**Background**

A specialist maker of welding equipment sells through dealers to fabrication shops that weld frames and brackets. These shops need a six-axis arc welding robot arm that stands on the floor. It must arrive with its torch and wire supply, and connect to a separate control cabinet and welding source. The maker plans 600 a year.

**Goals**

- Carry 6 kg at the tool flange, with up to 12 N m about the wrist's bending axis and 6 N m about the last axis.
- Reach 2,010 mm from the first axis to the wrist centre.
- With the flange facing down, weld on work 500 to 1,200 mm above the floor, out to 1,700 mm from the first axis.
- Turn through at least 300° about its foot.
- Move at 160°/s on the first three axes, then at 300, 300 and 500°/s.
- Return the wire tip to within ±0.1 mm.
- Have nothing loose near the torch that can catch on clamps.

**Constraints**

- Floor plate within 500 mm square. Complete mass with a full wire reel no more than 350 kg.
- The arm's own foot must also fit the dealers' plinths: four M16 screws on a 320 mm square and two 12 mm dowels 210 mm apart.
- The robot carries its wire: a 15 kg reel to ISO 544, 270 mm across, with 1.2 mm wire.
- The torch takes 350 A at 60% duty. Its cable and front coupling are 30 mm across, and its rear end has a Euro plug.
- Spatter and grinding dust are always present. Motors, gears and electrical connections need IP54.
- A dealer's technician must be able to change the torch cable, the grease and the position-memory batteries on site, with hand tools and the arm standing.

# The design

**A 30 mm cable down the middle**

The torch cable shapes everything in front of the elbow. Outside the arm it would allow an ordinary solid wrist. But bent no tighter than six diameters, it makes a loop of 180 mm radius beside a forearm 178 mm wide, just where the clamps are. So it goes through J4, under the forearm box and out through the flange.

J4 gets a hollow strain-wave unit with a bore of 59, driven by a belt from a motor beside the axis. A fixed sleeve of 52 bore lines it, and inside that a 35 x 1 guide tube carries the torch cable. The four wrist leads lie between the two.

I could keep the J5 and J6 motors at the elbow and drive through nested tubes. But the slim ball bearing for a 35 mm tube is already 47 outside, and a second stage outgrows the 59 bore. The two 100 W motors therefore ride in the forearm, with one belt in each fork beam.

J6 needs a 48 bore in a head 110 across. The J4 unit needs 170 outside for its 59 bore, so a similar unit would be about 138 across. I use a gear train beside the cable instead: belt 18:72, bevels 14:20 and a last pair 17:93, or 31.3:1. Its price is play.

**What each axis has to lift**

Reach is 175 + 770 + √(210² + 1,045²) = 2,011 mm. Stretched out level, my mass estimates load J2 like this: arm 36 kg at 0.39 m, elbow 22 at 0.88, feeder group 8 at 0.61, forearm 13 at 1.42, wrist 2 at 1.84 and payload 6 at 2.04. That is 73 kg m, or 710 N m.

Available torque is motor torque x ratio x an assumed efficiency of 0.65 to 0.8:

| Axis | Static need, N m | Rated / peak, N m | Ratio |
|---|---|---|---|
| J1 | inertia only | 730 / 2,050 | 118.7 |
| J2 | 710 | 870 / 2,430 | 141 |
| J3 | 200 | 320 / 900 | 126 |
| J4 | 16 | 84 / 236 | 102 |
| J5 | 13 | 19 / 44 | 83.3 |
| J6 | 6 | 8 / 18 | 31.3 |

J1 swings about 115 kg m². At peak torque that gives 18 rad/s², so 160°/s takes 0.16 s, leaving out the motor's own inertia. J1 to J3 use cycloidal reducers whose own bearings carry the links. The J5 unit is rated at 21 N m and 44 peak, and J6's gears are held to 18, so the controller limits the current to suit.

The 15 kg reel stands on the turret. On the elbow it would add about 90 N m at J2. The feeder does sit behind the elbow, where it keeps the driven wire run short and partly balances the forearm. A free conduit of 2.3 m joins the two.

**Iron behind the elbow, aluminium in front**

Each kilogram in the forearm costs J2 14 N m, so elbow, forearm and wrist are A356. The upper arm is ductile iron with 6 mm walls. With a mean moment of 450 N m its end turns by 450 x 0.77 / (170 GPa x 5.0 x 10⁻⁶ m⁴) = 0.0004 rad, and that turn alone lowers the wrist by 0.4 mm. The same section in aluminium would give 1.1 mm. At J2's peak torque the arm sees 2,430 N m over about 70 cm³, or 35 MPa.

At 600 a year, cored sand castings suit these closed, curved boxes. They ask for about 1.5° of draft, 3 mm of stock on milled faces, and openings for the cores. In the upper arm two of those openings take rubber liners and become the harness's way in and out. The forearm is too long to stand under a spindle, so its J4 face is cut lying down, and a round dowel and a diamond pin locate it instead of a pilot.

The pedestal is a sawn 250 x 250 x 8 tube between laser-cut plates, with four gussets, all welded. It lifts the shoulder to 1,010 mm. In a hard stop I take J2's 2,430 N m, and the same again for 2.4 kN acting 1 m up. About the edge of the 450 mm foot, the worst of eight M16 anchors then pulls 3.2 kN.

Gears and shafts are turned and hobbed, brackets are cut from sheet, and flat gaskets are die-cut. Motors, reducers, bearings, belts, bevel gears, feeder, reel hub and torch are bought.

**Leads that live through six joints**

Fourteen lines and the 95 mm² welding cable rise through a 58 mm tube on the J1 axis. A loose loop of 950 mm between clips takes the twist: 165° over 0.95 m is 174° a metre, which the makers of all fifteen must confirm. Loops of 750 mm at the shoulder and 530 mm at the elbow take J2 and J3. The wrist leads take J4's turn in a coil of nearly two turns round the guide tube. At one end of J4's range it tightens to a bend of 29 mm, four diameters of a 7 mm lead. Moving leads usually ask for 7.5 or more, so a lead allowed that bend must be found, or the coil redrawn. The welding cable is clipped outside the upper arm, where it cools.

**Building it and keeping it running**

The J1 reducer goes into the turret from below, the base is bolted to its carrier, and the pair goes onto the pedestal. Upper arm, elbow and forearm follow, each on its reducer. The wrist is built on a bench, slid into the fork and held by the J5 unit on one side and a trunnion on the other. Belts are tensioned in view before their covers close. Gauge keys in notches set the zeros, except J5, which takes a gauge pin.

For service, J1's grease drains through a hose to a plug on the front of the base. Two battery cells sit behind a hatch with two M4 screws, and either one keeps the encoders alive while the other is changed. The torch cable's coupling passes through every bore, so the cable is pushed through from behind. Its plug ends 2 mm short of the guide tube, so the feeder is unscrewed from its rail first.

**Against the brief**

- **Payload and wrist moments:** static torque met on my mass estimates, within the rated value on every axis at full stretch. The wear of J6's unhardened flange gear is to be tested.
- **Reach:** met, 2,011 mm.
- **Working height:** reach met, missed for the bend of the torch cable. At 1,200 mm the wrist centre stands about 500 mm higher and still reaches 1,876 mm; lower work is easier. But with the flange down at 1,700 mm out, J5 bends the torch cable by about 80° there, in less room than six diameters ask for: 180 x tan 40° = 151 mm in front of J5, where the coupling begins at 109. The torch must come with a cable that its maker allows to bend tighter, to a radius still to be measured in the wrist.
- **Turn about the foot:** met, 330°.
- **Speeds:** to be tested. J2's motor needs 3,760 of its 4,000 rpm. J3's needs 3,360 rpm, J4's 5,100 and J5's 4,170, which their suppliers must confirm.
- **Wire tip within ±0.1 mm:** to be tested. J6's gears leave about 7 minutes of play, or 0.1 mm at a tip 50 mm off the axis, and J1's spur pair as much at full reach, so programs should approach a seam from one side.
- **Nothing loose near the torch:** missed in one place. The hanging loops are all at the elbow or behind it, but under the forearm box the torch cable runs without a clip and hangs about 35 mm below the casting, and can bow deeper when J5 bends and pushes slack back. A smooth, removable trough must enclose it there, with room to twist and for the slack at J5's full bend, which is still to be measured; it will cost some clearance above the work.
- **Floor plate:** met, 450 mm square.
- **Mass:** 311 kg by estimate, to be weighed.
- **Plinth, reel and torch fits:** met. The foot takes four M16 screws on a 320 mm square and 12 mm dowels 210 mm apart. The 270 mm reel sits on a 50 mm hub inside a 324 mm guard. The 30 mm cable passes a narrowest bore of 32.5 mm, and the feeder has the Euro socket.
- **Cabinet and welding source:** met, with power, signal, welding and gas sockets on the base.
- **IP54:** to be tested. Motors, gear and belt rooms and the connector box are sealed, but the harness ways through the castings are open. The plugs of the J1 to J4 motors, and the feeder, lie outside the sealed rooms and must hold IP54 by themselves, which their suppliers must confirm. The gaps between the four leads in the forearm's grommet must be sealed.
- **350 A at 60%:** to be tested. That is 271 A rms, or 2.9 A/mm², but the cable is bundled inside the J1 tube.
- **Service on site:** met for the torch cable, the batteries and the grease of J1 to J3. Missed for the grease of J4 to J6, which have no grease plugs and must be taken apart. Each needs a filler and a drain that can be reached with no more than a cover off; where they fit in the slim wrist is to be worked out. The J4 belt is awkward too: it encircles the torch cable and the wrist leads, which must come out first.

Other weak spots come from my own choices and stay open. With the torch cable fitted, J6 is held to ±220°, and the cable's life in the bending wrist is untested. The elbow's neck sees an estimated 80 MPa at J3's peak, also to be tested. Sand-cast A356-T6 bears only about 60 MPa in endless reversals, so the 7 mm wall there must first be thickened. A hard stop tilts J1's main bearings well beyond the static 860 N m, so I must check that against the reducer's moment chart. A crash into the J1 stop at full speed and reach brings about 450 J and will bend the stop block, which is then replaced. Whether block and lug still stop the arm must be worked out before release. Nothing here has been costed.

The three misses above must be put right before release. The model doesn't have these changes yet: it still lacks the tighter-bending torch cable, the trough under the forearm, the grease fillers and drains for J4 to J6, and the thicker neck.

design.py (build123d, millimetres) builds the pieces and their assembly, and ends with product, the parts list, where each made piece names the folder of its shop programs. Its other words: bodies: what moves as one, the first standing still; joins: how the copies of a body hold; joints: a tree, each at 0 in the pose drawn; couples: gears, screws, belts and cables; cables: drawn only; order: each copy with the way it comes from, and how far; show: about six seconds of the product at work; stands: false if it is held, hung or bolted down; mounted: what a wall, door or bench holds; yearly: how many are made in a year; spec: the ratings, loads, sizes and flows of such a product; drives: what moves each axis; tools: tool points with their payload; unit: two parts of one bought reducer or screw. Part 1 of 5:

FILE: design.py
"""Six-axis hollow-wrist arc welding robot, 6 kg and 2,010 mm, on its pedestal with spool, feeder and torch."""

import math
from bisect import bisect
from functools import cache
from itertools import accumulate
from typing import NamedTuple

from build123d import *


# ---------------------------------------------------------------- Axes and pose
PEDESTAL_H = 570
J2_X, J2_Z = 175, 440  # J2 from J1, above the base face
ARM_L = 770  # J2 to J3
J4_Z, J5_X = 210, 1045  # the wrist centre from J3
FLANGE_X = 112  # the tool face from the wrist centre
SWING, LEAN, DROOP, BEND = 33, 31, 2, 23

# Each link has its own frame: X forward, Y to the motor side, Z up.
BASE = Pos(0, 0, PEDESTAL_H) * Rot(0, 0, 180)
TURRET = BASE * Rot(0, 0, SWING)
ARM = TURRET * Pos(J2_X, 0, J2_Z) * Rot(0, LEAN, 0)
ELBOW = ARM * Pos(0, 0, ARM_L) * Rot(0, DROOP, 0)
FOREARM = ELBOW * Pos(0, 0, J4_Z)
WRIST = FOREARM * Pos(J5_X, 0, 0) * Rot(0, BEND, 0)

# ---------------------------------------------------------------- Workshop sizes
DRAFT = 1.5  # on cast walls, unless another is given
STOCK = 3  # machining stock on castings
PITCH = {3: 0.5, 4: 0.7, 5: 0.8, 6: 1, 8: 1.25, 10: 1.5, 12: 1.75, 16: 2}  # ISO metric coarse
CLEARANCE = {3: 3.4, 4: 4.5, 5: 5.5, 6: 6.6, 8: 9, 10: 11, 12: 13.5, 16: 18}
HEAD = {3: 5.5, 4: 7, 5: 8.5, 6: 10, 8: 13, 10: 16, 12: 18, 16: 24}  # ISO 4762
SINK = {3: 6, 4: 8, 5: 10, 6: 11, 8: 15, 10: 18}
DRILL_POINT = 140
CORD, GROOVE_W, GROOVE_H = 2, 2.8, 1.55  # O-rings in face grooves
BONDED_PLAY = 0.02  # the thin outer rings slide into their seats with retaining compound, and so keep their clearance
JOURNAL_PRESS, SMALL_PRESS, SEAL_PRESS = 0.008, 0.005, 0.2  # journals k5, small and thin ones j5; the rubber coat of a lip seal over its bore
SPIGOT_PLAY, BORED_PLAY = 0.02, 0.04  # off the h7 spigots of motors and large reducers, and off other spigots that go into bored pilots
# Seats that centre a reducer's case on its input are H7. Over 100 the boring head doesn't reach, so each pair is honed in one holding
MILLED_PLAY = 0.1  # on the other pilots over 100, which are only milled
GASKET_T, GASKET_GAP = 1, 0.8  # flat gaskets, free and squeezed
PIN_D, PIN_L = 6, 16  # one pin clocks the case of each large reducer, and one its output
DIAMOND_LAND, DIAMOND_PLAY, DIAMOND_PRESS, DIAMOND_FLANK = 1, 0.03, 0.02, 30  # a pilot or a round dowel centres, so the pin beside it is relieved: it only clocks, and bears 0.1 of error in the distance between them
NOTCH_W, NOTCH_H = 5, 4  # with an axis at its zero, a gauge key drops into a notch on each of its two links


def on_x(x, y=0, z=0, way=1):
    return Plane((x, y, z), x_dir=(0, 1, 0), z_dir=(way, 0, 0))


def on_y(y, x=0, z=0, way=1):
    return Plane((x, y, z), x_dir=(1, 0, 0), z_dir=(0, way, 0))


def on_z(z, x=0, y=0, way=1):
    return Plane((x, y, z), x_dir=(1, 0, 0), z_dir=(0, 0, way))


def polar(r, angle):
    return r * math.cos(math.radians(angle)), r * math.sin(math.radians(angle))


def ring(pcd, count, start=0):
    return tuple(polar(pcd / 2, start + 360 * k / count) for k in range(count))


def corners(w, h):
    return tuple((u * w / 2, v * h / 2) for u, v in ((1, 1), (-1, 1), (-1, -1), (1, -1)))


def across(x0, x1, z0, z1):
    return (x0, z0), (x1, z0), (x1, z1), (x0, z1)


CENTRE = ((0, 0),)


def broken(profile):
    """A half section of (diameter, z) corners; a third number chamfers that corner."""
    out = []
    for before, here, after in zip([profile[-1], *profile], profile, [*profile[1:], profile[0]]):
        for other in (before, after) if len(here) > 2 else ():
            step = here[2] / math.hypot((other[0] - here[0]) / 2, other[1] - here[1])
            out.append((here[0] + (other[0] - here[0]) * step, here[1] + (other[1] - here[1]) * step))
        out += [here] * (len(here) == 2)
    return out


def half_section(*profile):
    """The sketch that a round piece is revolved from, about Z."""
    points = [(d / 2, 0, z) for d, z in broken(profile)]
    return Face(Wire.make_polygon([p for p, q in zip(points, [*points[1:], points[0]]) if p != q]))


def round_body(on, *profile):
    return Solid.revolve(half_section(*profile), 360, Axis.Z).moved(on.location)


def rod(on, d, length):
    return Solid.make_cylinder(d / 2, length, on)


def block(x0, x1, y0, y1, z0, z1):
    return Solid.make_box(x1 - x0, y1 - y0, z1 - z0, Plane((x0, y0, z0)))


def outline(on, points, r=0):
    """A polygon with corner radius r, as a sketch on that plane."""
    with BuildSketch(on) as sketch:
        Polygon(*(points if sum(a[0] * b[1] - a[1] * b[0] for a, b in zip(points, [*points[1:], points[0]])) > 0 else points[::-1]), align=None)
        if r:
            fillet(sketch.vertices(), r)
    return sketch.sketch


def wrapped(on, *circles):
    """The outline of a band round circles (x, y, r) that are listed anticlockwise."""
    normals = [math.degrees(math.atan2(b[1] - a[1], b[0] - a[0]) - math.acos((a[2] - b[2]) / math.dist(a[:2], b[:2]))) for a, b in zip(circles, [*circles[1:], circles[0]])]
    spot = lambda c, angle: Vector(c[:2]) + Vector(polar(c[2], angle))
    edges = []
    for k, c in enumerate(circles):
        start, turn = normals[k - 1], (normals[k] - normals[k - 1]) % 360
        edges.append(Edge.make_three_point_arc(spot(c, start), spot(c, start + turn / 2), spot(c, start + turn)))
        edges.append(Edge.make_line(spot(c, normals[k]), spot(circles[(k + 1) % len(circles)], normals[k])))
    return Face(Wire(edges)).moved(on.location)


def drafted(sketch, up, down=0, draft=DRAFT):
    """A sketch on the parting, drawn up and down with draft."""
    with BuildPart() as part:
        for amount in (up, -down):
            if amount:
                extrude(sketch, amount, taper=draft)
    return part.part


class Seat(NamedTuple):
    """A round cut with a flat floor: a bore, a recess or a faced boss. The floor's Z points out of the work."""
    name: str
    floor: Plane
    d: float
    depth: float
    lead: float = 0  # chamfer at the mouth

    def solids(self):
        mouth = [(self.d, self.depth - self.lead), (self.d + 2 * self.lead, self.depth), (self.d + 2 * self.lead, self.depth + 0.5), (0, self.depth + 0.5)]
        return [round_body(self.floor, (0, 0), (self.d, 0), *(mouth if self.lead else [(self.d, self.depth), (0, self.depth)]))]


class Flat(NamedTuple):
    """A milled face or pocket with a convex outline."""
    name: str
    floor: Plane
    at: tuple
    r: float
    depth: float

    def solids(self):
        return [Solid.extrude(outline(self.floor, self.at, self.r).face(), self.floor.z_dir * self.depth)]


class Holes(NamedTuple):
    """Drilled holes that start on a plane. thread: its depth; sink: (diameter, height) of a counterbore above the plane."""
    name: str
    on: Plane
    at: tuple
    d: float
    depth: float
    thread: float = 0
    through: bool = True
    sink: tuple = ()
    ream: bool = False
    fine: float = 0  # the pitch, if not coarse

    @property
    def pitch(self):
        return self.fine or PITCH[self.d]

    @property
    def drill(self):
        return round(self.d - self.pitch + 0.01, 1) if self.thread else self.d

    def points(self):
        return [self.on.from_local_coords(Vector(p)) for p in self.at]

    def within(self, frame):
        """The same holes, for a piece that is drawn about its own origin on plane frame."""
        return self._replace(on=Plane(frame.location.inverse() * self.on.location))

    def solids(self):
        top = [(0, self.sink[1]), (self.sink[0], self.sink[1]), (self.sink[0], 0), (self.d, 0)] if self.sink else [(0, 1), (self.d, 1)]
        point = self.drill / 2 / math.tan(math.radians(DRILL_POINT / 2))
        core = [(self.d, -self.thread), (self.drill, -self.thread)] if self.thread else []
        end = [(self.d, -self.depth - 0.5), (0, -self.depth - 0.5)] if self.through else [*core, (self.drill, -self.depth), (0, -self.depth - point)]
        one = round_body(Plane.XY, *top, *end)
        return [one.moved(self.on.location * Pos(*p)) for p in self.at]

    def threads(self):
        return [{"male": False, "d": self.d, "pitch": self.pitch, "from": p, "to": p - self.on.z_dir * self.thread} for p in self.points()]


class Bolts(NamedTuple):
    """Screws whose heads bear on plane seat; grip is what they clamp."""
    name: str
    seat: Plane
    at: tuple
    d: int
    length: int
    grip: float
    kind: str = "ISO4762"

    def clear(self, sink=0, start=0, depth=0):
        return Holes(self.name, self.seat.offset(-start), self.at, CLEARANCE[self.d], depth or self.grip - start, sink=(SINK[self.d], sink) if sink else ())

    def tapped(self, through=0):
        thread = math.ceil(self.length - self.grip + 1.5 * PITCH[self.d] + 0.2)
        return Holes(self.name, self.seat.offset(-self.grip), self.at, self.d, through or thread + math.ceil(2 * PITCH[self.d]), through or thread, bool(through))

    def places(self):
        return [self.seat.location * Pos(*p) for p in self.at]


def pin_hole(on, at):
    return Holes("dowel", on, (at,), PIN_D, PIN_L / 2 + 1, through=False, ream=True)


def facing(holes):
    """The same holes in the mating face."""
    return holes._replace(on=Plane(holes.on.location * Rot(180, 0, 0)), at=tuple((x, -y) for x, y in holes.at))


def notch(on, start, angle=0, length=18):
    """A zero notch in the face on that plane, from radius start outward."""
    return Flat("zero notch", Plane(on.location * Pos(0, 0, -NOTCH_H) * Rot(0, 0, angle)), across(start, start + length, -NOTCH_W / 2, NOTCH_W / 2), 2, NOTCH_H + 1.5)


def cuts(*features):
    return [solid for feature in features for solid in feature.solids()]


class Gear(NamedTuple):
    """Involute teeth, 20 degrees, with a tooth on +X."""
    module: float
    teeth: int
    width: float
    backlash: float

    @property
    def pitch_d(self):
        return self.module * self.teeth

    @property
    def tip_d(self):
        return self.module * (self.teeth + 2)

    def flank(self, teeth=None):
        """(radius, half the tooth's angle) from root to tip."""
        r, involute = self.module * (teeth or self.teeth) / 2, lambda a: math.tan(a) - a
        base, root, tip = r * math.cos(math.radians(20)), r - 1.25 * self.module, r + self.module
        half = lambda at: (math.pi * self.module - 2 * self.backlash) / 4 / r + involute(math.radians(20)) - involute(math.acos(min(base / at, 1)))
        return [(at, math.degrees(half(at))) for at in (root + (tip - root) * k / 4 for k in range(5))]

    def face(self):
        flank, step, edges = self.flank(), 360 / self.teeth, []
        (root, wide), (tip, narrow) = flank[0], flank[-1]
        for turn in (k * step for k in range(self.teeth)):
            edges += [Edge.make_spline([polar(r, turn - a) for r, a in flank]),
                      Edge.make_three_point_arc(polar(tip, turn - narrow), polar(tip, turn), polar(tip, turn + narrow)),
                      Edge.make_spline([polar(r, turn + a) for r, a in flank[::-1]]),
                      Edge.make_line(polar(root, turn + wide), polar(root, turn + step - wide))]
        return Face(Wire(edges))


class Motor(NamedTuple):
    """An AC servo with brake and absolute encoder. Its flange face is z = 0, its shaft points to +Z, its sockets to +X."""
    name: str
    frame: int
    pilot: int
    pcd: int
    bolt: int
    flange: int
    stator: int
    brake: int
    encoder: int
    shaft_d: int
    shaft_l: int
    key: int
    grams: int

    @property
    def sealed(self):
        """The large motors close a grease room, with an O-ring and their maker's lip seal on the shaft."""
        return self.frame >= 80

    @property
    def holes(self):
        return ring(self.pcd, 4, 45) if self.frame > 40 else ring(self.pcd, 2, 45)

    def terminals(self):
        """Where the power and brake cable, and the encoder cable, leave."""
        out = self.frame / 2 + self.frame // 4 * (self.frame > 40) + 2
        return Vector(out, 0, -self.stator - self.brake / 2), Vector(out, 0, -self.stator - self.brake - self.encoder / 2)


class Cycloid(NamedTuple):
    """A two-stage cycloidal reducer. Its case is bolted down on z = 0, and its carrier's face is z = out."""
    name: str
    ratio: float
    flange_d: int
    flange_t: int
    body_d: int
    back: int
    front: int
    out_d: int
    out: int
    input_d: int
    bore: int
    ring: int  # the O-ring on the carrier's face, inside its screws
    grams: int


class Pulley(NamedTuple):
    """A keyed pulley for 3GT or HTD 5M belts. The teeth run from z = 0 to width. The collar behind them guides the belt: it is a thin flange, or a hub whose set screw bears on the key."""
    pitch: int
    teeth: int
    width: float
    bore: int
    key: int
    collar_d: int
    collar: float
    screw: int = 0
    recess: tuple = ()  # diameter and depth, from the collar's side

    @property
    def d(self):
        return round(self.pitch * self.teeth / math.pi - {3: 0.76, 5: 1.14}[self.pitch], 2)

    @property
    def groove(self):
        # Width of the round groove, its depth, and the radius of the tips, for 3GT and for HTD 5M (ISO 13050). The 3GT groove has its cutter's width
        return {3: (2, 1.2, 0.25), 5: (3.2, 2.2, 0.5)}[self.pitch]

    @property
    def groove_centre(self):
        width, depth, _ = self.groove
        return self.d / 2 - depth + width / 2

    @property
    def length(self):
        return self.width + self.collar

    def profile(self):
        mouth, depth = self.recess or (self.bore, 0)
        back = [(mouth, self.length, 0.3), *[(mouth, self.length - depth), (self.bore, self.length - depth, 0.3)] * bool(depth)]
        return [(self.bore, 0, 0.3), (self.d, 0, 0.3), (self.d, self.width), (self.collar_d, self.width), (self.collar_d, self.length, 0.3), *back]

    def screw_hole(self):
        wall = (self.collar_d - self.bore) / 2
        return Holes("set screw", on_x(self.collar_d / 2, 0, self.length - self.collar / 2), CENTRE, self.screw, wall + 0.5, wall + 0.5)

    def screw_place(self, length):
        return Pos(self.bore / 2 + KEY_H[self.key] + length, 0, self.length - self.collar / 2) * Rot(0, 90, 0)


KEY_H, KEYWAY_H = {2: 0.8, 3: 1.2, 5: 2, 6: 2.5}, {2: 1, 3: 1.4, 5: 2.3, 6: 2.8}  # above the shaft, DIN 6885


# ---------------------------------------------------------------- Bought drives
MOTOR_130 = Motor("AC servo motor 130, 2 kW 400 V 7.7 N m, 4,000 rpm at most, 24 V brake, absolute encoder, oil-sealed", 130, 110, 145, 8, 12, 100, 50, 35, 22, 48, 6, 9600)
MOTOR_80 = Motor("AC servo motor 80, 1 kW 220 V 3.2 N m, 24 V brake, absolute encoder, oil-sealed", 80, 70, 90, 6, 8, 100, 42, 33, 19, 35, 6, 3900)
MOTOR_60 = Motor("AC servo motor 60, 400 W 220 V 1.27 N m, 24 V brake, absolute encoder", 60, 50, 70, 5, 7, 82, 36, 27, 14, 32, 5, 1700)
MOTOR_40 = Motor("AC servo motor 40, 100 W 220 V 0.32 N m, 24 V brake, absolute encoder", 40, 30, 46, 4, 5, 52, 28, 20, 8, 25, 2, 650)
J1_REDUCER = Cycloid("hollow cycloidal reducer 100C, 36.75:1", 36.75, 250, 22, 199, 24, 38, 176, 48, 96, 72, 110, 19500)
J2_REDUCER = Cycloid("cycloidal reducer 100N, 141:1", 141, 189, 18, 156, 29, 31, 130, 43, 40, 0, 74, 9500)
J3_REDUCER = Cycloid("cycloidal reducer 42N, 126:1", 126, 159, 15, 133, 23, 27, 110, 40, 32, 0, 54, 6300)
WAVE_RATIO = 50

# ---------------------------------------------------------------- Cables
POWER_D = {"J1": 10, "J2": 10, "J3": 10, "J4": 7, "J5": 7, "J6": 7}  # screened torsion cable with a brake pair: 4 G 1.5 + 2 x 0.5 mm2, and 4 G 0.5 + 2 x 0.25 mm2
ENCODER_D, WELD_D, HOSE_D, TORCH_CABLE_D = 6.5, 19, 8, 30  # the welding cable has 95 mm2
TRUNK_D, WRIST_TRUNK_D = 28, 18  # spatter sleeves round the eight leads to the elbow, and round the four to the wrist motors
CLIP_T, POST_L = 1.5, 30


class Clip(NamedTuple):
    """A rubber-lined P-clip. Its loop lies at reach from the screw, along the -X of plane seat turned by turn."""
    name: str
    seat: Plane
    at: tuple
    bore: int
    reach: int
    turn: int = 0

    @property
    def bolts(self):
        return Bolts(f"{self.name} screw", self.seat.offset(CLIP_T), self.at, 6, 10, CLIP_T)

    def places(self):
        return [self.seat.location * Pos(*p) * Rot(0, 0, self.turn) for p in self.at]

    def through(self, number=0, way=1):
        """Two points on the axis of the loop, one on each side of it."""
        return [(self.places()[number] * Pos(-self.reach, way * side, self.bore / 2 + CLIP_T)).position for side in (-9, 9)]

# ---------------------------------------------------------------- Pedestal
PLATE_T, TOP_T, FOOT_W, BASE_W, ANCHOR_PITCH = 15, 20, 450, 370, 404
PLATE_EDGE = 0.5  # the pedestal's plates have their edges broken, for the hand and for the paint
COLUMN_W, COLUMN_WALL, COLUMN_R, COLUMN_VENT, COLUMN_L = 250, 8, 16, 120, PEDESTAL_H - PLATE_T - TOP_T
GUSSET = ((0, 10), (10, 0), (84, 0), (84, 125), (20, 425), (0, 425))  # from the column's corner
ANCHORS = tuple(p for pair in zip(ring(ANCHOR_PITCH, 4), corners(ANCHOR_PITCH, ANCHOR_PITCH)) for p in pair)

# ---------------------------------------------------------------- Base and J1
BASE_TOP, BASE_R, FOOT_T, BASE_WALL = 163, 181, 28, 9
FOOT_SEAT = 26
FOOT_BOLTS = Bolts("Foot bolt", on_z(FOOT_SEAT + 3), corners(320, 320), 16, 50, FOOT_SEAT + 3)
DOWELS = Holes("dowels", on_z(0, way=-1), ((105, -170), (-105, -170)), 12, 17, through=False, ream=True)
DOWEL_HOLE = DOWELS._replace(at=DOWELS.at[:1])
DOWEL_SLOT = Flat("dowel slot", Plane(DOWELS.on.location * Pos(*DOWELS.at[1], -DOWELS.depth)), corners(DOWELS.d + 3, DOWELS.d + BORED_PLAY), 5.5, DOWELS.depth + 1)  # the first dowel centres the foot, and the second only clocks it
WEEP_HOLE = Holes("weep hole", on_y(-BASE_R - 1, 0, 114, -1), CENTRE, CLEARANCE[6], 23)  # empties the trough round the J1 reducer, into which the turret drains
LIFTING_SEAT, LIFTING_BOSS, EYE_ROOM = 40, 28, 46  # eye bolts M10, DIN 580: the collar of 25 sits on a faced boss, and the eye of 45 turns clear of the drum
LIFTING_HOLES = Holes("lifting holes", on_z(0, way=-1), corners(336, 256), 10, LIFTING_SEAT, LIFTING_SEAT)
PRY_W, PRY_H, PRY_Y = 48, 4, 174  # a notch under the datum pad
J1_FACE = 164  # the turret's underside
J1_UNIT = on_z(J1_FACE, way=-1)
DECK_TOP, DECK_UNDER = J1_FACE - J1_REDUCER.out, 96
J1_CARRIER_BOLTS = Bolts("J1 carrier screw", on_z(DECK_UNDER, way=-1), ring(136, 9), 12, 40, DECK_TOP - DECK_UNDER)
J1_CASE_BOLTS = Bolts("J1 case screw", J1_UNIT.offset(J1_REDUCER.flange_t), ring(228, 12, 15), 10, 40, J1_REDUCER.flange_t)
J1_CARRIER_PIN, J1_CASE_PIN, J1_NOTCH_R = pin_hole(on_z(DECK_TOP), polar(73, 20)), pin_hole(J1_UNIT, (114, 0)), 175
J1_DRAIN = Holes("grease drain", on_z(DECK_UNDER, way=-1), ((-34, 34),), 8, DECK_TOP - DECK_UNDER, DECK_TOP - DECK_UNDER)
POST_R, POST_ANGLE = 72, 60
HARNESS_POST = Bolts("Harness post", on_z(DECK_UNDER, *polar(POST_R, POST_ANGLE), -1), CENTRE, 6, 8, 0)
BASE_CLIP = Clip("Base clip", HARNESS_POST.seat.offset(POST_L), CENTRE, 46, 40, 180 - POST_ANGLE)  # between the slack for the connector plate and the loop that takes J1's twist
TUBE_D, TUBE_BORE, TUBE_L = 68, 58, 156
CABLE_TUBE = [(TUBE_BORE, -4, 1), (74, -4, 0.5), (74, 0), (TUBE_D + 0.08, 0), (TUBE_D + 0.08, 20), (TUBE_D - 0.1, 21), (TUBE_D - 0.1, TUBE_L, 1), (TUBE_BORE, TUBE_L, 1)]
STOP_X, STOP_W, STOP_T, STOP_L, STOP_SLOT = 187, 40, 20, 114, 8  # the block stands in a slot, whose walls take the blow
STOP = on_x(STOP_X, 0, 76)
STOP_BOLTS = Bolts("Stop screw", on_x(STOP_X + 9), ((0, 91), (0, 144)), 10, 25, 9)
DRAIN_PORT = Holes("drain port", on_x(STOP_X + STOP_SLOT, 0, 48), CENTRE, 8, 23, 23)  # a hose leads J1's drain to this plug, outside the base
FITTING_STUD, FITTING_L = 8, 22
BOX_X, BOX_Z, BOX_W, BOX_H, BOX_L, BOX_WALL, PANEL_T, BASE_WINDOW_Z = -187, 80, 140, 140, 45, 4, 6, 60
PANEL = on_x(BOX_X - GASKET_GAP - BOX_L, 0, BOX_Z, -1)  # the plate is welded to its box
PANEL_BOLTS = Bolts("Panel screw", PANEL.offset(PANEL_T), corners(122, 122), 5, 60, GASKET_GAP + BOX_L + PANEL_T)
SOCKETS = {name: Holes(name, PANEL.offset(PANEL_T), ((u, 0),), d, PANEL_T, PANEL_T, fine=1.5) for name, u, d in (("Signal socket", -42, 28), ("Welding socket", 2, 32), ("Gas inlet", 46, 12))}
POWER_SOCKET, POWER_CUT_OUT, POWER_FLANGE_T = Plane(PANEL.location * Pos(0, 42, PANEL_T)), (82, 35), 5  # heavy-duty rectangular connector, size 16 B
POWER_BOLTS = Bolts("Socket screw", POWER_SOCKET.offset(POWER_FLANGE_T), corners(103, 32), 4, 10, POWER_FLANGE_T)
EARTH_BOLTS = Bolts("Earth screw", on_x(BOX_X - 1, 0, 22, -1), CENTRE, 6, 10, 1)  # on the bare connector face
LUG_L = 19
# The gasket of the box also closes the window of the base, and has a hole for each line: y, z, diameter
BOX_WAYS = {**{f"{joint} power": (30 - 12 * k, 54, d) for k, (joint, d) in enumerate(POWER_D.items())}, **{f"{joint} encoder": (y - 35, z + 75, ENCODER_D) for joint, (y, z) in zip(POWER_D, ring(18, 6))},
            "control": (-35, 75, HOSE_D), "weld": (6, 77, WELD_D), "gas": (41, 77, HOSE_D)}
HATCH_W, HATCH_H, HATCH_T, HATCH_WINDOW, HATCH_V = 106, 48, 3, (78, 36), -44  # the cells face this hatch, and are changed with the plate in place
HATCH = Plane(PANEL.location * Pos(0, HATCH_V, PANEL_T))
HATCH_BOLTS = Bolts("Hatch screw", HATCH.offset(GASKET_GAP + HATCH_T), ring(92, 2), 4, 10, GASKET_GAP + HATCH_T)
GAS_BORE = 4
BOARD_W, BOARD_H, BOARD_T, BOARD_CORNER, BOARD_HOLE, BOARD_PLUG_X, SPACER_L = 100, 42, 1.6, 2, 3.2, 36, 18
CELL_X, CELL_Y, HOLDER_HOLE = 15, 9, 2.6  # plus ends of the two AA holders
HOLDER_RIVETS = tuple((CELL_X - u, y + v) for y in (CELL_Y, -CELL_Y) for u, v in ((2.75, -6), (49.25, 6)))
BOARD = Plane(PANEL.location * Pos(0, HATCH_V, -SPACER_L - BOARD_T) * Rot(0, 0, 180))
BOARD_BOLTS = Bolts("Board screw", Plane(BOARD.location * Rot(180, 0, 0)), corners(90, 32), 3, 25, BOARD_T + SPACER_L)
J1_GEAR, J1_PINION = Gear(2, 84, 16, 0.08), Gear(2, 26, 20, 0.08)
J1_MOTOR_X, J1_MOTOR_Z, J1_GEAR_Z = -(J1_GEAR.pitch_d + J1_PINION.pitch_d) / 2, 247, 201
J1_MOTOR = Plane(on_z(J1_MOTOR_Z, J1_MOTOR_X, way=-1).location * Rot(0, 0, -90))
J1_MOTOR_BOLTS = Bolts("J1 motor screw", on_z(J1_MOTOR_Z + MOTOR_130.flange, J1_MOTOR_X), MOTOR_130.holes, 8, 25, MOTOR_130.flange)
J1_GEAR_BOLTS = Bolts("Centre gear screw", on_z(J1_GEAR_Z + 9), ring(102, 6), 6, 16, 9)
J1_BEARING, J1_BEARING_Z = (80, 100, 10), 221  # 6816
J1_SEAL, J1_SEAL_Z = (TUBE_D - 0.1, 85, 8), 233
J1_FILLER = Holes("grease filler", on_z(J1_SEAL_Z), ((-38, -74),), 8, J1_SEAL_Z - J1_BEARING_Z, J1_SEAL_Z - J1_BEARING_Z)
CENTRE_JOURNAL = J1_BEARING[0] + JOURNAL_PRESS
CENTRE_GEAR = [(80, 0, 0.5), (J1_GEAR.tip_d, 0), (J1_GEAR.tip_d, J1_GEAR.width), (86, J1_GEAR.width, 1), (86, 20), (CENTRE_JOURNAL, 20), (CENTRE_JOURNAL, 30, 0.5), (72, 30, 0.5), (72, 5), (80, 5, 0.6)]
PINION = [(22, 0, 0.5), (J1_PINION.tip_d, 0), (J1_PINION.tip_d, J1_PINION.width), (44, J1_PINION.width, 1), (44, 36, 1), (22, 36, 0.5)]
PINION_SCREW = Holes("set screw", on_x(22, 0, 28), CENTRE, 6, 9, 9)

# ---------------------------------------------------------------- Turret and J2
# Rows: z, x from and to, y from and to, fullness on the +Y and on the -Y side
TURRET_ROWS = [(157, -BASE_R, BASE_R, -BASE_R, BASE_R, 2, 2), (195, -180, 183, -178, 179, 2, 2), (240, -170, 210, -152, 165, 2.1, 2.2), (280, -150, 240, -122, 146, 2.2, 2.8), (320, -118, 263, -102, 124, 2.3, 3.6),
               (360, -62, 282, -101, 94, 2.5, 4.6), (395, 6, 294, -101, 62, 2.8, 5.6), (418, 40, 299, -101, 46, 3, 6), (432, 49, 300, -101, 42, 3, 6), (J2_Z, 50, 300, -101, 42, 3, 6)]
J1_BOSS_ROWS = [(182, -150, -50, -48, 48, 4, 4), (215, -172, -44, -64, 64, 5, 5), (240, -178, -42, -69, 69, 6, 6), (256, -178, -42, -69, 69, 6, 6)]
TURRET_WALL, HOOD_R, SCOOP_R, SCOOP_FOOT = 8, 121, 91, (138, 324, 64)
ARM_Y = -103  # the faces that the J2 and J3 reducers are bolted to
J2_UNIT, J2_MOTOR_Y = on_y(ARM_Y, J2_X, J2_Z, -1), -50
J2_MOTOR = Plane(on_y(J2_MOTOR_Y, J2_X, J2_Z, -1).location * Rot(0, 0, -90))
J2_MOTOR_BOLTS = Bolts("J2 motor screw", on_y(J2_MOTOR_Y + MOTOR_130.flange, J2_X, J2_Z), MOTOR_130.holes, 8, 25, MOTOR_130.flange)
J2_CASE_BOLTS = Bolts("J2 case screw", J2_UNIT.offset(J2_REDUCER.flange_t), ring(173, 16, 11.25), 8, 30, J2_REDUCER.flange_t)
J2_PLUG = Holes("grease plug", on_y(J2_MOTOR_Y, J2_X, J2_Z), ((72, 0),), 8, 22, 22)
J2_CASE_PIN, J2_NOTCH_R = pin_hole(J2_UNIT, (87.5, 0)), 115
# A hollow boss on the far side. Its upper and its front edge are J2's stops, and the harness leaves through its face
STOP_BOSS, STOP_BOSS_Y, STOP_BOSS_WALL = ((-10, 344), (38, 339), (138, 273), (162, 232), (130, 198), (-10, 198)), -164, 9
ENTRY, ENTRY_D, ENTRY_T, ENTRY_TURN = on_y(STOP_BOSS_Y, 42, 280, -1), 60, 7, -33
ENTRY_BOLTS = Bolts("Entry screw", ENTRY.offset(ENTRY_T), ring(76, 2, ENTRY_TURN), 5, 16, ENTRY_T)
ENTRY_WAYS = {"trunk": (-7, 7, TRUNK_D), "weld": (10, -10, WELD_D), "gas": (14, 14, HOSE_D), "control": (-14, -14, HOSE_D)}
TURRET_POST = Bolts("Harness post", on_z(J1_MOTOR_Z, -38, 62), CENTRE, 6, 8, 0)
TURRET_CLIP = Clip("Turret clip", TURRET_POST.seat.offset(POST_L), CENTRE, 22, 20, 180)  # keeps J1's twist off the plugs of the two large motors
DRAINS = Holes("drains", J1_UNIT, ((-112, 78), (-112, -78), (138, -52)), CLEARANCE[6], 14)  # under the J1 motor and the scoop
LUG_X, LUG_Z, LUG_HALF, J1_BUFFER = -198, 178, 14, (25, 12, 6)  # the J1 stop lug; diameter, height and stud of its buffers
LUG_HOLES = [Holes("buffer", on_y(way * LUG_HALF, LUG_X, LUG_Z, way), CENTRE, 6, 11, 9, False) for way in (1, -1)]

# ---------------------------------------------------------------- Spool stand
STAND_Y, STAND_T, POST_X, POST_W, POST_Z = 182, 6, -50, 90, 198
SPOOL_X, SPOOL_Z, SPOOL_D, SPOOL_W = -88, 480, 270, 100
SPOOL_BORE, SPOOL_HOLE_D, SPOOL_HOLE_R, REEL_D = 50.5, 10, 44.5, 50  # bore and driving hole of a wire spool, ISO 544
GUARD_R, GUARD_T, GUARD_W, GUARD_FROM, GUARD_TO = 162, 1.5, 106, -128, 138
GUARD_EDGE = 0.4  # the guard's free rim is broken, since the hand passes it at each change of spool
SPOKES, SPOKE_W = (10, 100), 36
STAND = on_y(STAND_Y + STAND_T, SPOOL_X, SPOOL_Z, -1)  # on the stand's outer face, X forward, Y up
REEL = on_y(STAND_Y + STAND_T, SPOOL_X, SPOOL_Z)
STAND_BOLTS = Bolts("Stand screw", on_y(STAND_Y + STAND_T, POST_X, 228), corners(50, 30), 8, 20, STAND_T, "ISO7380")
AXLE_BOLTS = Bolts("Axle screw", STAND.offset(STAND_T), ring(26, 3, 90), 5, 16, STAND_T)
OUTLET_W, OUTLET_T, OUTLET_L, OUTLET_BACK, OUTLET_TAB, OUTLET_BEND = 40, 6, 215, 20, 50, 30
OUTLET = Plane(STAND.location * Rot(0, 0, SPOKES[1]) * Plane((GUARD_R + GUARD_T, 0, -GUARD_W / 2), x_dir=(0, 1, 0), z_dir=(1, 0, 0)).location)
OUTLET_HOLE = Holes("wire guide", Plane(Pos(OUTLET_L, 0, OUTLET_T / 2) * Rot(0, OUTLET_BEND, 0) * Pos(OUTLET_TAB - 20, 0, OUTLET_T / 2)), CENTRE, 12, OUTLET_T, OUTLET_T, fine=1.5)

# ---------------------------------------------------------------- Upper arm
ARM_MID, ARM_WALL, ARM_OUT = -150, 6, -188
ARM_ROWS = [(30, -112, 112, -184, -116, 5, 4), (110, -103, 103, -184, -115, 5, 4), (200, -82, 82, -184, -115, 5, 4), (300, -73, 73, -183, -115, 5, 4), (450, -69, 69, -181, -115, 5, 4),
            (600, -70, 70, -181, -115, 5, 4), (690, -79, 79, -182, -115, 5, 4), (750, -88, 88, -182, -116, 5, 4)]
NEAR_WINDOWS = (((-34, 250), (34, 250), (0, 188)), ((-34, 595), (34, 595), (0, 657)))  # rounded triangles
FAR_WINDOWS, WINDOW_D, LINER_BORE, ARM_PAD_Y = (260, 565), 58, 50, -185  # the harness goes in and out through rubber liners
HUB_COVER_T = 2


class Hub(NamedTuple):
    """An end of the upper arm, with its pilot for a reducer's carrier and a covered recess for the screws."""
    joint: str
    z: int
    r: int
    unit: Cycloid
    web: int
    pcd: int
    count: int
    recess: int

    @property
    def face(self):
        return ARM_Y - self.unit.out

    @property
    def cover_d(self):
        return self.recess + 22

    @property
    def bolts(self):
        return Bolts(f"{self.joint} carrier screw", on_y(self.face - self.web, 0, self.z, -1), ring(self.pcd, self.count), 10, 35, self.web)

    @property
    def cover_bolts(self):
        return Bolts(f"{self.joint} cover screw", on_y(ARM_OUT, 0, self.z, -1), ring(self.recess + 12, 4, 45), 4, 10, HUB_COVER_T, "ISO7380")

    @property
    def vents(self):
        return Holes("core vents", on_y(ARM_OUT - 0.5, 0, self.z, -1), ring(2 * self.r - 48, 4), CLEARANCE[6], self.face - ARM_OUT + 9)

    @property
    def plug(self):
        return Holes("grease plug", self.bolts.seat, CENTRE, 8, self.web, self.web)

    @property
    def pin(self):
        return pin_hole(on_y(self.face, 0, self.z), polar(self.pcd / 2 + 5, 180 / self.count))


J2_HUB, J3_HUB = Hub("J2", 0, 122, J2_REDUCER, 20, 100, 12, 126), Hub("J3", ARM_L, 98, J3_REDUCER, 18, 80, 9, 106)
BUFFER_X, BUFFER_Y, BUFFER_Z, J2_BUFFER = 103, -144, 150, (40, 12, 8)
ARM_BUFFERS = [Holes("buffer", on_x(way * BUFFER_X, BUFFER_Y, BUFFER_Z, way), CENTRE, J2_BUFFER[2], 12.5, 10, False) for way in (1, -1)]
J3_STOP_R, J3_STOP_ANGLE, J3_STOP_D, J3_STOP_L, J3_SPIGOT = 130, -20, 40, 20, (20, 4)  # J3's buffer stands behind the arm's middle line, between two lugs of the elbow
J3_STOP = on_y(-113, polar(J3_STOP_R, J3_STOP_ANGLE - 90)[0], ARM_L + polar(J3_STOP_R, J3_STOP_ANGLE - 90)[1])
J3_STOP_BOLTS = Bolts("J3 buffer screw", J3_STOP.offset(12), CENTRE, 8, 30, 12 + J3_SPIGOT[1])
TRUNK_CLIP = Clip("Trunk clip", on_y(ARM_PAD_Y, way=-1), ((28, 165),), TRUNK_D, 28)
ARM_POST = HARNESS_POST._replace(seat=TRUNK_CLIP.seat, at=((28, 660),))
LOOP_CLIP = TRUNK_CLIP._replace(seat=ARM_POST.seat.offset(POST_L), at=ARM_POST.at)  # J3's loop starts on a post, clear of the hub
WELD_CLIPS = Clip("Weld clip", on_y(ARM_PAD_Y, way=-1), ((-24, 180), (-24, 480)), WELD_D, 20)  # the welding cable stays outside, where it cools
CLIP_BOSSES, CLIP_BOSS_D = (*TRUNK_CLIP.at, *ARM_POST.at, *WELD_CLIPS.at), 24

# ---------------------------------------------------------------- Elbow, J3 and J4
NECK_ROWS = [(-72, 20, 60, -72, 8, 3, 4), (-40, 20, 114, -88, 15, 3, 4), (0, 20, 150, -90, 18, 3, 4), (40, 52, 186, -90, 30, 3, 4), (66, 100, 210, -89, 46, 3.2, 4), (90, 140, 230, -88, 62, 3.5, 4),
             (120, 145, 250, -87, 76, 4, 4), (160, 145, 260, -86, 84, 5, 5), (200, 146, 260, -86, 86, 5, 5)]
ELBOW_WALL, ELBOW_R, ELBOW_RIM, J3_RECESS = 7, 103, 22, 150
J3_UNIT, J3_MOTOR_Y = on_y(ARM_Y, way=-1), -25
J3_MOTOR = on_y(J3_MOTOR_Y, way=-1)
J3_MOTOR_BOLTS = Bolts("J3 motor screw", on_y(J3_MOTOR_Y + MOTOR_80.flange), MOTOR_80.holes, 6, 20, MOTOR_80.flange)
J3_CASE_BOLTS = Bolts("J3 case screw", J3_UNIT.offset(J3_REDUCER.flange_t), ring(147, 16, 11.25), 6, 30, J3_REDUCER.flange_t)
J3_PLUG = Holes("grease plug", on_y(J3_MOTOR_Y), ((-52, 0),), 8, 21, 21)
J3_CASE_PIN, J3_NOTCH_R = pin_hole(J3_UNIT, (74.5, 0)), 92
J3_HARD_STOPS, J3_LUG_Y, J3_LUG_R = (-158, 84), (-111, -83), 146
ELBOW_POST = HARNESS_POST._replace(seat=on_z(144, 26, -96))  # on the upper lug
ELBOW_CLIP = Clip("Elbow clip", ELBOW_POST.seat.offset(POST_L), CENTRE, TRUNK_D, 28, 250)  # turned so that J3's loop comes in from the front, and stays wide with the forearm thrown back
NECK_WINDOW, NECK_CAP_Y = (128, 38, 44), -87  # x, z and diameter of the core's window, in the middle of the neck's flat side and away from its inner corner; the seat of its cap
DRUM_R, DRUM_BACK, DRUM_FRONT, BELT_FLOOR, J4_FACE, J4_OUT = 92, 140, 273, 176, 196, 268
J4_D, J4_FLANGE_T, J4_OUT_D, J4_BORE = 170, 30, 140, 59  # strain wave unit of the large-bore kind that hollow wrists take (a plain size 40 has a bore of 46)
J4_OFF_Y, J4_OFF_Z, HOOD_W, HOOD_L, HOOD_CORNER, J4_PLATE_T = 78, -78, 88, 56, 20, 6
J4_PLATE_X = DRUM_BACK - GASKET_GAP - J4_PLATE_T
BELT_ROOM_D, BELT_LOBE = 162, ((0, 0, 52), (J4_OFF_Y, J4_OFF_Z, 30))
J4_UNIT, J4_PLATE = on_x(J4_FACE, 0, J4_Z), on_x(J4_PLATE_X, 0, J4_Z)
J4_MOTOR = Plane(on_x(J4_PLATE_X, J4_OFF_Y, J4_Z + J4_OFF_Z).location * Rot(0, 0, 180))
J4_HOOD = on_x(J4_PLATE_X, J4_OFF_Y, J4_Z + J4_OFF_Z, -1)
J4_CASE_BOLTS = Bolts("J4 case screw", on_x(BELT_FLOOR, 0, J4_Z, -1), ring(150, 12, 15), 6, 30, J4_FACE - BELT_FLOOR)
J4_CASE_PIN = pin_hole(J4_UNIT, (75, 0))
J4_OUT_PINS = [pin_hole(on_x(J4_OUT, way=-1), polar(62, a)) for a in (0, 135)]  # the forearm is too long to stand under the spindle, so its face is cut lying down, and a round dowel and a diamond pin locate it in place of a pilot
# The motor's plate slides on its screws to tension the belt, which stays in view until the cover goes on. The two lie on one gasket, and meet in a half lap
J4_SLIDE = Plane(Rot(0, 0, math.degrees(math.atan2(J4_OFF_Z, J4_OFF_Y))))  # on the plate, X from the J4 axis to the motor
J4_TAKE_UP, J4_SPLIT, J4_LAP, J4_EAR_R = 3, 52, 6, 7.5
LAP_GAP, LAP_PLAY, LAP_SEAL = 7, 0.2, (10, 157, 4)  # foam tape on the cover presses on the plate's edge over the whole take-up
J4_PLATE_BOLTS = Bolts("J4 plate screw", on_x(J4_PLATE_X, 0, J4_Z, -1), tuple(polar(86, a) for a in (0, 90)), 5, 16, J4_PLATE_T + GASKET_GAP, "ISO7380")
BELT_COVER_BOLTS = J4_PLATE_BOLTS._replace(name="Belt cover screw", at=tuple(polar(86, a) for a in (125, 180, 225, 270, 325)))
J4_MOTOR_BOLTS = Bolts("J4 motor screw", J4_HOOD.offset(MOTOR_60.flange), MOTOR_60.holes, 5, 12, MOTOR_60.flange)
HOOD_SEAT = 46
HOOD_BOLTS = Bolts("Hood screw", J4_HOOD.offset(HOOD_SEAT), ((37, 0), (0, 37)), 4, 60, HOOD_SEAT + J4_PLATE_T + GASKET_GAP)
# The torch cable runs through J4 in a guide tube of its own. The wrist leads lie between that tube and the sleeve, which both stand still with the elbow
SLEEVE_D, SLEEVE_BORE, SLEEVE_L, COLLAR_D, COLLAR_T = 56, 52, 146, 78, 5
GUIDE_D, GUIDE_WALL, GUIDE_X, GUIDE_L, GUIDE_FLANGE_T = 35, 1, 116, 405, 3
SLEEVE_BOLTS = Bolts("Sleeve screw", on_x(J4_PLATE_X - COLLAR_T - GUIDE_FLANGE_T, 0, J4_Z, -1), ring(67, 3), 4, 14, COLLAR_T + GUIDE_FLANGE_T)
SLEEVE = [(SLEEVE_BORE, -COLLAR_T, 1.5), (COLLAR_D, -COLLAR_T, 0.5), (COLLAR_D, 0), (SLEEVE_D, 0), (SLEEVE_D, SLEEVE_L, 0.5), (SLEEVE_BORE, SLEEVE_L, 1)]
J4_SMALL, J4_LARGE, J4_BELT_X = Pulley(5, 28, 16, MOTOR_60.shaft_d, MOTOR_60.key, 48, 9, 5), Pulley(5, 56, 16, 70, 5, 94, 12, 5), 149  # their hubs guide the belt, one from each side
GUARD_Z, J4_GUARD_T, J4_GUARD_W, J4_GUARD_X0, J4_GUARD_X1, J4_GUARD_DROP = J4_Z + 100, 4, 44, 212, 395, 15
J4_GUARD_TONGUE, J4_GUARD_SKIRT_X, GUARD_LUG_H, GUARD_EYE_Z, GUARD_EYE = 27, 278, 28, 20, 7
J4_GUARD_BOLTS = Bolts("Guard screw", on_z(GUARD_Z + J4_GUARD_T, 244), ((-12, 0), (12, 0)), 6, 16, J4_GUARD_T, "ISO7380")

# ---------------------------------------------------------------- Wire feeder
SHEET_T, SHELF_Z, RAIL_Y, RAIL_W, RAIL_H, RAIL_X0, RAIL_X1 = 3, 57, -20, 84, 32, -104, -352
RAIL_BOLTS = Bolts("Rail screw", on_z(SHELF_Z + SHEET_T, -127, RAIL_Y), corners(22, 44), 6, 16, SHEET_T, "ISO7380")
FEEDER_X, FEEDER_Y, FEEDER_Z, FEEDER_L, FEEDER_W, FEEDER_H, DOOR_T = -196, -27, 137, 210, 144, 155, 22
FEEDER_INLETS = ((0, J4_Z, 26, 30), (-62, 255, 24, 22), (14, 172, 12, 24), (-30, 172, 16, 20))  # y, z, diameter, length: wire, current, gas, control
TORCH_PLUG_L, COUPLING_L, COUPLING_STUD = 205, 150, 12
CHEEK_X, CHEEK_Z, CHEEK_TOP, CHEEK_L, INSULATOR_T, RAIL_HOLE_Z, RAIL_PITCH = -218, 30, 126, 140, 30, 42, 54
CHEEK_BOLTS = [Bolts("Cheek screw", on_y(RAIL_Y + way * (RAIL_W / 2 + SHEET_T), CHEEK_X, RAIL_HOLE_Z, way), ((-RAIL_PITCH, 0), (0, 0), (RAIL_PITCH, 0)), 5, 16, 2 * SHEET_T, "ISO7380") for way in (1, -1)]
# The cheeks are screwed to the sides of a phenolic block, and the feeder to its top: no screw touches both
INSULATOR_BOLTS = [Bolts("Insulator screw", on_y(RAIL_Y + way * (RAIL_W / 2 + SHEET_T), CHEEK_X, 116, way), ((-60, 0), (0, 0), (60, 0)), 5, 20, SHEET_T, "ISO7380") for way in (1, -1)]
FEEDER_WASHER, FEEDER_SINK = (6.4, 12, 1.6), (14, 10)
FEEDER_BOLTS = Bolts("Feeder screw", on_z(FEEDER_Z - INSULATOR_T + FEEDER_SINK[1] - FEEDER_WASHER[2], CHEEK_X, RAIL_Y, -1), corners(60, 48), 6, 30, INSULATOR_T - FEEDER_SINK[1] + FEEDER_WASHER[2])
STRAP_X, STRAP_W, STRAP_L, STRAP_EYE_Y, STRAP_EYE = -333, 36, 184, 116, 26
STRAP_BOLTS = Bolts("Strap screw", on_z(SHELF_Z + 2 * SHEET_T, STRAP_X, RAIL_Y), ((0, -22), (0, 22)), 5, 16, 2 * SHEET_T, "ISO7380")

# ---------------------------------------------------------------- Forearm
# Rows: x, z from and to, y from and to, fullness of both sides
FOREARM_ROWS = [(x, z0, z1, -y, y, n, n) for x, z0, z1, y, n in (
    (256, -85, 85, 85, 2), (285, -84, 84, 84, 2), (325, -73, 73, 73, 2), (365, -60, 60, 60, 2), (410, -53, 54, 54, 2), (455, -53, 56, 55, 2.2), (482, -55, 66, 63, 3), (508, -56, 86, 80, 4.5), (545, -55, 103, 87, 6),
    (595, -31, 108, 88, 6), (645, -9, 106, 88, 6), (740, -7, 95, 88, 6), (850, -16, 78, 88, 6), (950, -33, 61, 88, 6), (1008, -52, 56, 88, 6), (1030, -56, 56, 88, 6), (J5_X, -56, 56, 88, 6))]
FOREARM_WALL, COVER_WALL, SIDE_Y, FORK_Y, SLOT_X, SLOT_Y, CHANNEL_Y, CHANNEL_Z = 5.5, 3.5, 70, 59, 832, 38, 32, 24
COVER_EDGE = ((520, 22), (604, 135), (1130, 135), (1130, -80), (818, -80))  # x, z of the cover's bed

FOREARM_BOLTS = Bolts("Forearm screw", on_x(J4_OUT + 18), ring(124, 8, -22.5), 6, 30, 18)
COVER_SCREWS = ((538, 24), (596, 95), (840, 67), (1081, 27), (985, -32), (805, 0), (645, 2))
COVER_BOLTS = {way: Bolts("Cover screw", on_y(way * (SIDE_Y + GASKET_GAP + 6), way=way), tuple((x, -way * z) for x, z in COVER_SCREWS), 4, 14, GASKET_GAP + 6) for way in (1, -1)}
CABLE_HOLE_X, CABLE_HOLE_D = 653, 25
# A soft bush in the cast throat steadies the guide tube and keeps its edge off the torch cable. The wrist leads snap into any four of its notches
THROAT_D, THROAT_X, BUSH_X, BUSH_L, LEAD_R, LEAD_NOTCHES, LEAD_MOUTH, MOULD_DRAFT = 58, 504, 498, 32, 23.5, 12, 4.5, 0.6
THROAT_BUSH = [(GUIDE_D + 1.2, 0, 1), (66, 0), (66, 1), (THROAT_D + 1.3, 5.2), (THROAT_D + 0.7, BUSH_L, 1), (37, BUSH_L), (32.5, 28), (32.5, 25), (GUIDE_D + 0.6, 25)]
COIL_R, COIL_X, COIL_L, COIL_TURN = 29, 297, 183, 690  # from sleeve to bush the leads are coiled round the tube; at J4's ends the coil shrinks to a radius of 23 and opens to 39
FOREARM_CLIP = Clip("Forearm clip", on_z(CHANNEL_Z, way=-1), ((590, -6),), WRIST_TRUNK_D, 20, -90)  # keeps a pull off the grommet and the plugs
WRIST_MOTOR_X, WRIST_MOTOR_Y, WRIST_MOTOR_Z, MOTOR_PLATE = {-1: 612, 1: 694}, 55.5, 60, (76, 44, 5)  # J5 on the -Y side, J6 on the +Y side
WRIST_MOTORS = {way: Plane((x, way * WRIST_MOTOR_Y, WRIST_MOTOR_Z), x_dir=(-way, 0, 0), z_dir=(0, way, 0)) for way, x in WRIST_MOTOR_X.items()}
RIB_X, RIB_W, RIB_H, RIB_BOSS = 29, 7, 12.5, 10  # each motor plate lies on two ribs, hardly thicker than the wall, with a boss at each screw
PLATE_BOLTS = {way: Bolts("Motor plate screw", on.offset(MOTOR_PLATE[2]), ((RIB_X, 14), (-RIB_X, 14), (-RIB_X, -7), (RIB_X, -7)), 4, 12, MOTOR_PLATE[2]) for way, on in WRIST_MOTORS.items()}  # a key reaches them beside the belt
WRIST_MOTOR_BOLTS = Bolts("Wrist motor screw", on_z(-MOTOR_40.flange, way=-1), ring(MOTOR_40.pcd, 2, -45), 4, 10, MOTOR_40.flange)
BELT_Y, BELT_W, BELT_TAKE_UP, PULLEY_Y, DISC_T = 71, 9, 4, 80.5, 1.5  # at PULLEY_Y each pulley ends, and a disc on the shaft's end is its outer flange
SMALL_PULLEY, J5_PULLEY, J6_PULLEY = Pulley(3, 18, 10, 8, 2, 20, 8, 3), Pulley(3, 30, 10, 8, 2, 32, 1), Pulley(3, 72, 10, 10, 3, 72, 1, recess=(29, 1.8))
DISC_BOLTS = Bolts("Disc screw", on_z(DISC_T), CENTRE, 3, 8, DISC_T, "ISO7380")
J6_DISC_BOLTS = DISC_BOLTS._replace(name="J6 disc screw", d=4, length=10)
SHAFT_END_Y = PULLEY_Y - 0.2  # the J5 and J6 shafts end short, so that the disc draws the pulley against its shoulder
J5_UNIT, J5_D, J5_BODY_D, J5_OUT_D, J5_OUT, J5_FLANGE_T = on_y(-60, J5_X), 80, 64, 62, 26, 6  # strain wave unit, size 17
J5_CASE_BOLTS = Bolts("J5 case screw", on_y(-60 - J5_FLANGE_T, J5_X, way=-1), ring(72, 8, 22.5), 3, 16, J5_FLANGE_T)
FORK_BEARING, FORK_BEARING_Y = (50, 65, 7), 61  # 6810
J5_PIN_R, J5_TAB_Y = 70, -68  # with J5 at 90 degrees, a gauge pin passes through a tab of the far beam into the wrist
J5_GAUGE = Holes("zero pin", on_y(J5_TAB_Y, J5_X, -J5_PIN_R, -1), CENTRE, 4, -J5_TAB_Y - FORK_Y, ream=True)

# ---------------------------------------------------------------- Wrist
HEAD_R, HEAD_BACK, HEAD_FRONT, CAP_L, EAR_Y, EAR_R, PAD_Y, PAD_R, WRIST_BORE = 55, 60, 88, 16, 57, 22.5, -36, 35, 48
J5_OUT_BOLTS = Bolts("Wrist screw", on_y(-28), tuple(polar(27, a) for a in (45, 90, 135, 225, 270, 315)), 4, 12, 6)
# J6's flange gear isn't quenched: it is hobbed last, in steel of 30 HRC, and so stays round. Its mesh has 0.06 of backlash, which bears 0.08 of radial error.
# The bevel gears are a lapped pair, set by shims. That leaves about 7 minutes of play at the flange
J6_GEAR, J6_PINION, BEVEL_GEAR, BEVEL_PINION = Gear(0.8, 93, 12, 0.03), Gear(0.8, 17, 14, 0.03), Gear(1, 20, 4.2, 0.01), Gear(1, 14, 4.2, 0.01)
SHAFT_Y, J6_GEAR_X, SHAFT_TIP_X, BEVEL_SCREW_X, SHIM = (J6_GEAR.pitch_d + J6_PINION.pitch_d) / 2, 72, 85, 11.5, (8, 11, 0.3)
BEVEL_FLAT, BEVEL_FLAT_X = 1, 19  # the bevel gear's D-bore: its depth, and where it ends
J6_BEARING, J6_BEARING_X, FRONT_SEAL, REAR_SEAL, GEAR_ROOM_X = (70, 86, 8), 86, (76, 88, 6), (54, 62, 4), 69
CLAMP_GAP = 0.2  # cap and gear stop short of their faces, so that their screws clamp the rings of the crossed-roller bearing
SHAFT_BEARING, SHAFT_BEARING_X, NEEDLE_CUP, NEEDLE_CUP_X = (8, 19, 6), 21, (10, 14, 10), 59  # 698, HK 1010
NEEDLE_SEAT = NEEDLE_CUP[1] - 0.03  # R6, as a drawn cup needs in light metal
INPUT_BEARING, INPUT_BEARING_Y, INPUT_SHIM = (10, 22, 6), (56, 65), (10, 13, 0.3)  # 6900-2RS, whose seals keep the bevel gears' grease off the belt
J6_KEY_Y, J6_KEY_L = 72, 8  # its flank bears on the hub with 23 MPa at rated and 50 MPa at peak torque
TRUNNION_PILOT, TRUNNION_PLAY = 27, 0.1  # the trunnion finds the line of the J5 unit before its screws are tightened
INPUT_SEAT, SHAFT_SEAT, FORK_JOURNAL, J6_JOURNAL = INPUT_BEARING[1] + BONDED_PLAY, SHAFT_BEARING[1] + BONDED_PLAY, FORK_BEARING[0] + JOURNAL_PRESS, J6_BEARING[0] + SMALL_PRESS
SHAFT_JOURNAL, SHAFT_SHOULDER, TOOL_PILOT, TORCH_PILOT = SHAFT_BEARING[0] + SMALL_PRESS, SHAFT_BEARING_X + SHAFT_BEARING[2] - SHAFT_TIP_X, 52, 48
PINION_SHAFT = [(0, -74.6), (2.77, -77), (SHAFT_JOURNAL, -77, 0.5), (SHAFT_JOURNAL, SHAFT_SHOULDER), (NEEDLE_CUP[0], SHAFT_SHOULDER, 0.3), (NEEDLE_CUP[0], -J6_PINION.width), (J6_PINION.tip_d, -J6_PINION.width), (J6_PINION.tip_d, 0), (0, 0)]
FLANGE_GEAR = [(WRIST_BORE, -8, 1), (REAR_SEAL[0], -8, 0.5), (REAR_SEAL[0], 0, 0.8), (J6_GEAR.tip_d, 0), (J6_GEAR.tip_d, J6_GEAR.width), (72, J6_GEAR.width), (72, 14), (J6_JOURNAL, 14), (J6_JOURNAL, 16 - CLAMP_GAP, 0.3), (WRIST_BORE, 16 - CLAMP_GAP, 0.3)]
TOOL_FLANGE = [(WRIST_BORE, 0, 0.3), (J6_JOURNAL, 0, 0.5), (J6_JOURNAL, 6), (76, 6), (76, 24, 0.8), (TOOL_PILOT, 24, 0.5), (TOOL_PILOT, 20), (WRIST_BORE, 20, 0.5)]  # pilot H7
BEARING_CAP = [(86, CLAMP_GAP, 0.5), (2 * HEAD_R, CLAMP_GAP, 0.5), (2 * HEAD_R, CAP_L, 2), (88, CAP_L, 0.5), (88, 10), (81, 10), (81, 6), (86, 6)]
TRUNNION = [(INPUT_SEAT, -2, 0.3), (TRUNNION_PILOT - TRUNNION_PLAY, -2, 0.3), (TRUNNION_PILOT - TRUNNION_PLAY, 0), (FORK_JOURNAL, 0, 0.5), (FORK_JOURNAL, 11), (54, 11), (54, 12, 0.3), (TRUNNION_PILOT, 12), (TRUNNION_PILOT, 14, 0.3),
            (INPUT_SEAT, 14, 0.3), (INPUT_SEAT, 8), (19, 8), (19, 5), (INPUT_SEAT, 5)]
CAP_BOLTS = Bolts("Cap screw", on_x(HEAD_FRONT + CAP_L), ring(98, 6, 30), 4, 25, CAP_L)
FLANGE_GEAR_BOLTS = Bolts("Flange gear screw", on_x(HEAD_FRONT + 14.5), ring(62, 6, 15), 3, 20, 14.5 + CLAMP_GAP)
TOOL_BOLTS = Bolts("Tool screw", on_x(FLANGE_X + 14), ring(65, 6, 30), 4, 20, 14)
TOOL_PIN = Holes("dowel", on_x(FLANGE_X), ((32.5, 0),), 4, 7, through=False, ream=True)
ADAPTER_PIN = TOOL_PIN._replace(on=on_x(FLANGE_X, way=-1))
TRUNNION_BOLTS = Bolts("Trunnion screw", on_y(EAR_Y + 9), tuple(polar(17.5, a) for a in (60, 120, 240, 300)), 3, 16, 9)
BEVEL_SCREW = Holes("set screw", on_x(7, 0, BEVEL_SCREW_X), CENTRE, 3, 4, 4)
# The torch carries the welding current, so a flange of phenolic laminate parts it from the adapter, and shrouds its coupling.
# One ring of sunk screws holds the flange, the torch is screwed into inserts between them, and no screw or dowel touches both sides
ADAPTER_L, ISOLATOR_L, ISOLATOR_BORE, SHROUD_L, TORCH_PCD, INSERT = 22, 20, 36, 30, 62, (6, 0.75, 8)  # the inserts' outside thread, pitch and length
ISOLATOR_X = FLANGE_X + ADAPTER_L
ADAPTER = [(44, -3, 0.5), (TOOL_PILOT - 0.03, -3, 0.5), (TOOL_PILOT - 0.03, 0), (76, 0, 0.5), (76, ADAPTER_L, 1), (TORCH_PILOT, ADAPTER_L, 0.5), (TORCH_PILOT, ADAPTER_L - 6), (44, ADAPTER_L - 6)]
ISOLATOR = [(ISOLATOR_BORE, -SHROUD_L, 1), (43, -SHROUD_L, 1), (43, -5), (TORCH_PILOT - BORED_PLAY, -5, 0.5), (TORCH_PILOT - BORED_PLAY, 0), (76, 0, 0.5), (76, ISOLATOR_L, 0.5), (TORCH_PILOT, ISOLATOR_L, 0.5), (TORCH_PILOT, ISOLATOR_L - 6), (ISOLATOR_BORE, ISOLATOR_L - 6)]
ISOLATOR_BOLTS = Bolts("Insulating flange screw", on_x(ISOLATOR_X + 8), tuple(polar(TORCH_PCD / 2, a) for a in (60, 120, 240, 300)), 4, 16, 8)
TORCH_X, NECK_X, NECK_L, NECK_R, NECK_BEND, NOZZLE_L = ISOLATOR_X + ISOLATOR_L, 300, 105, 70, 36, 62
TORCH_BOLTS = Bolts("Torch screw", on_x(TORCH_X + 32), tuple(polar(TORCH_PCD / 2, a) for a in (30, 150, 210, 330)), 4, 40, 32)
ISOLATOR_PIN, TORCH_PIN = (TOOL_PIN._replace(on=on_x(x), at=(polar(TORCH_PCD / 2, a),)) for x, a in ((ISOLATOR_X, 180), (TORCH_X, 270)))  # with the tool dowel, they set which way the neck points
TORCH_SPIGOT, TORCH_NOSE, TORCH_COUPLING_L = 5, (24, 36), 40  # the cable's front end is no thicker than the cable, and so passes J4 and J6
TORCH_LOCK = Holes("set screw", on_x(36, 0, 20), CENTRE, 5, 24.5, 24.5)
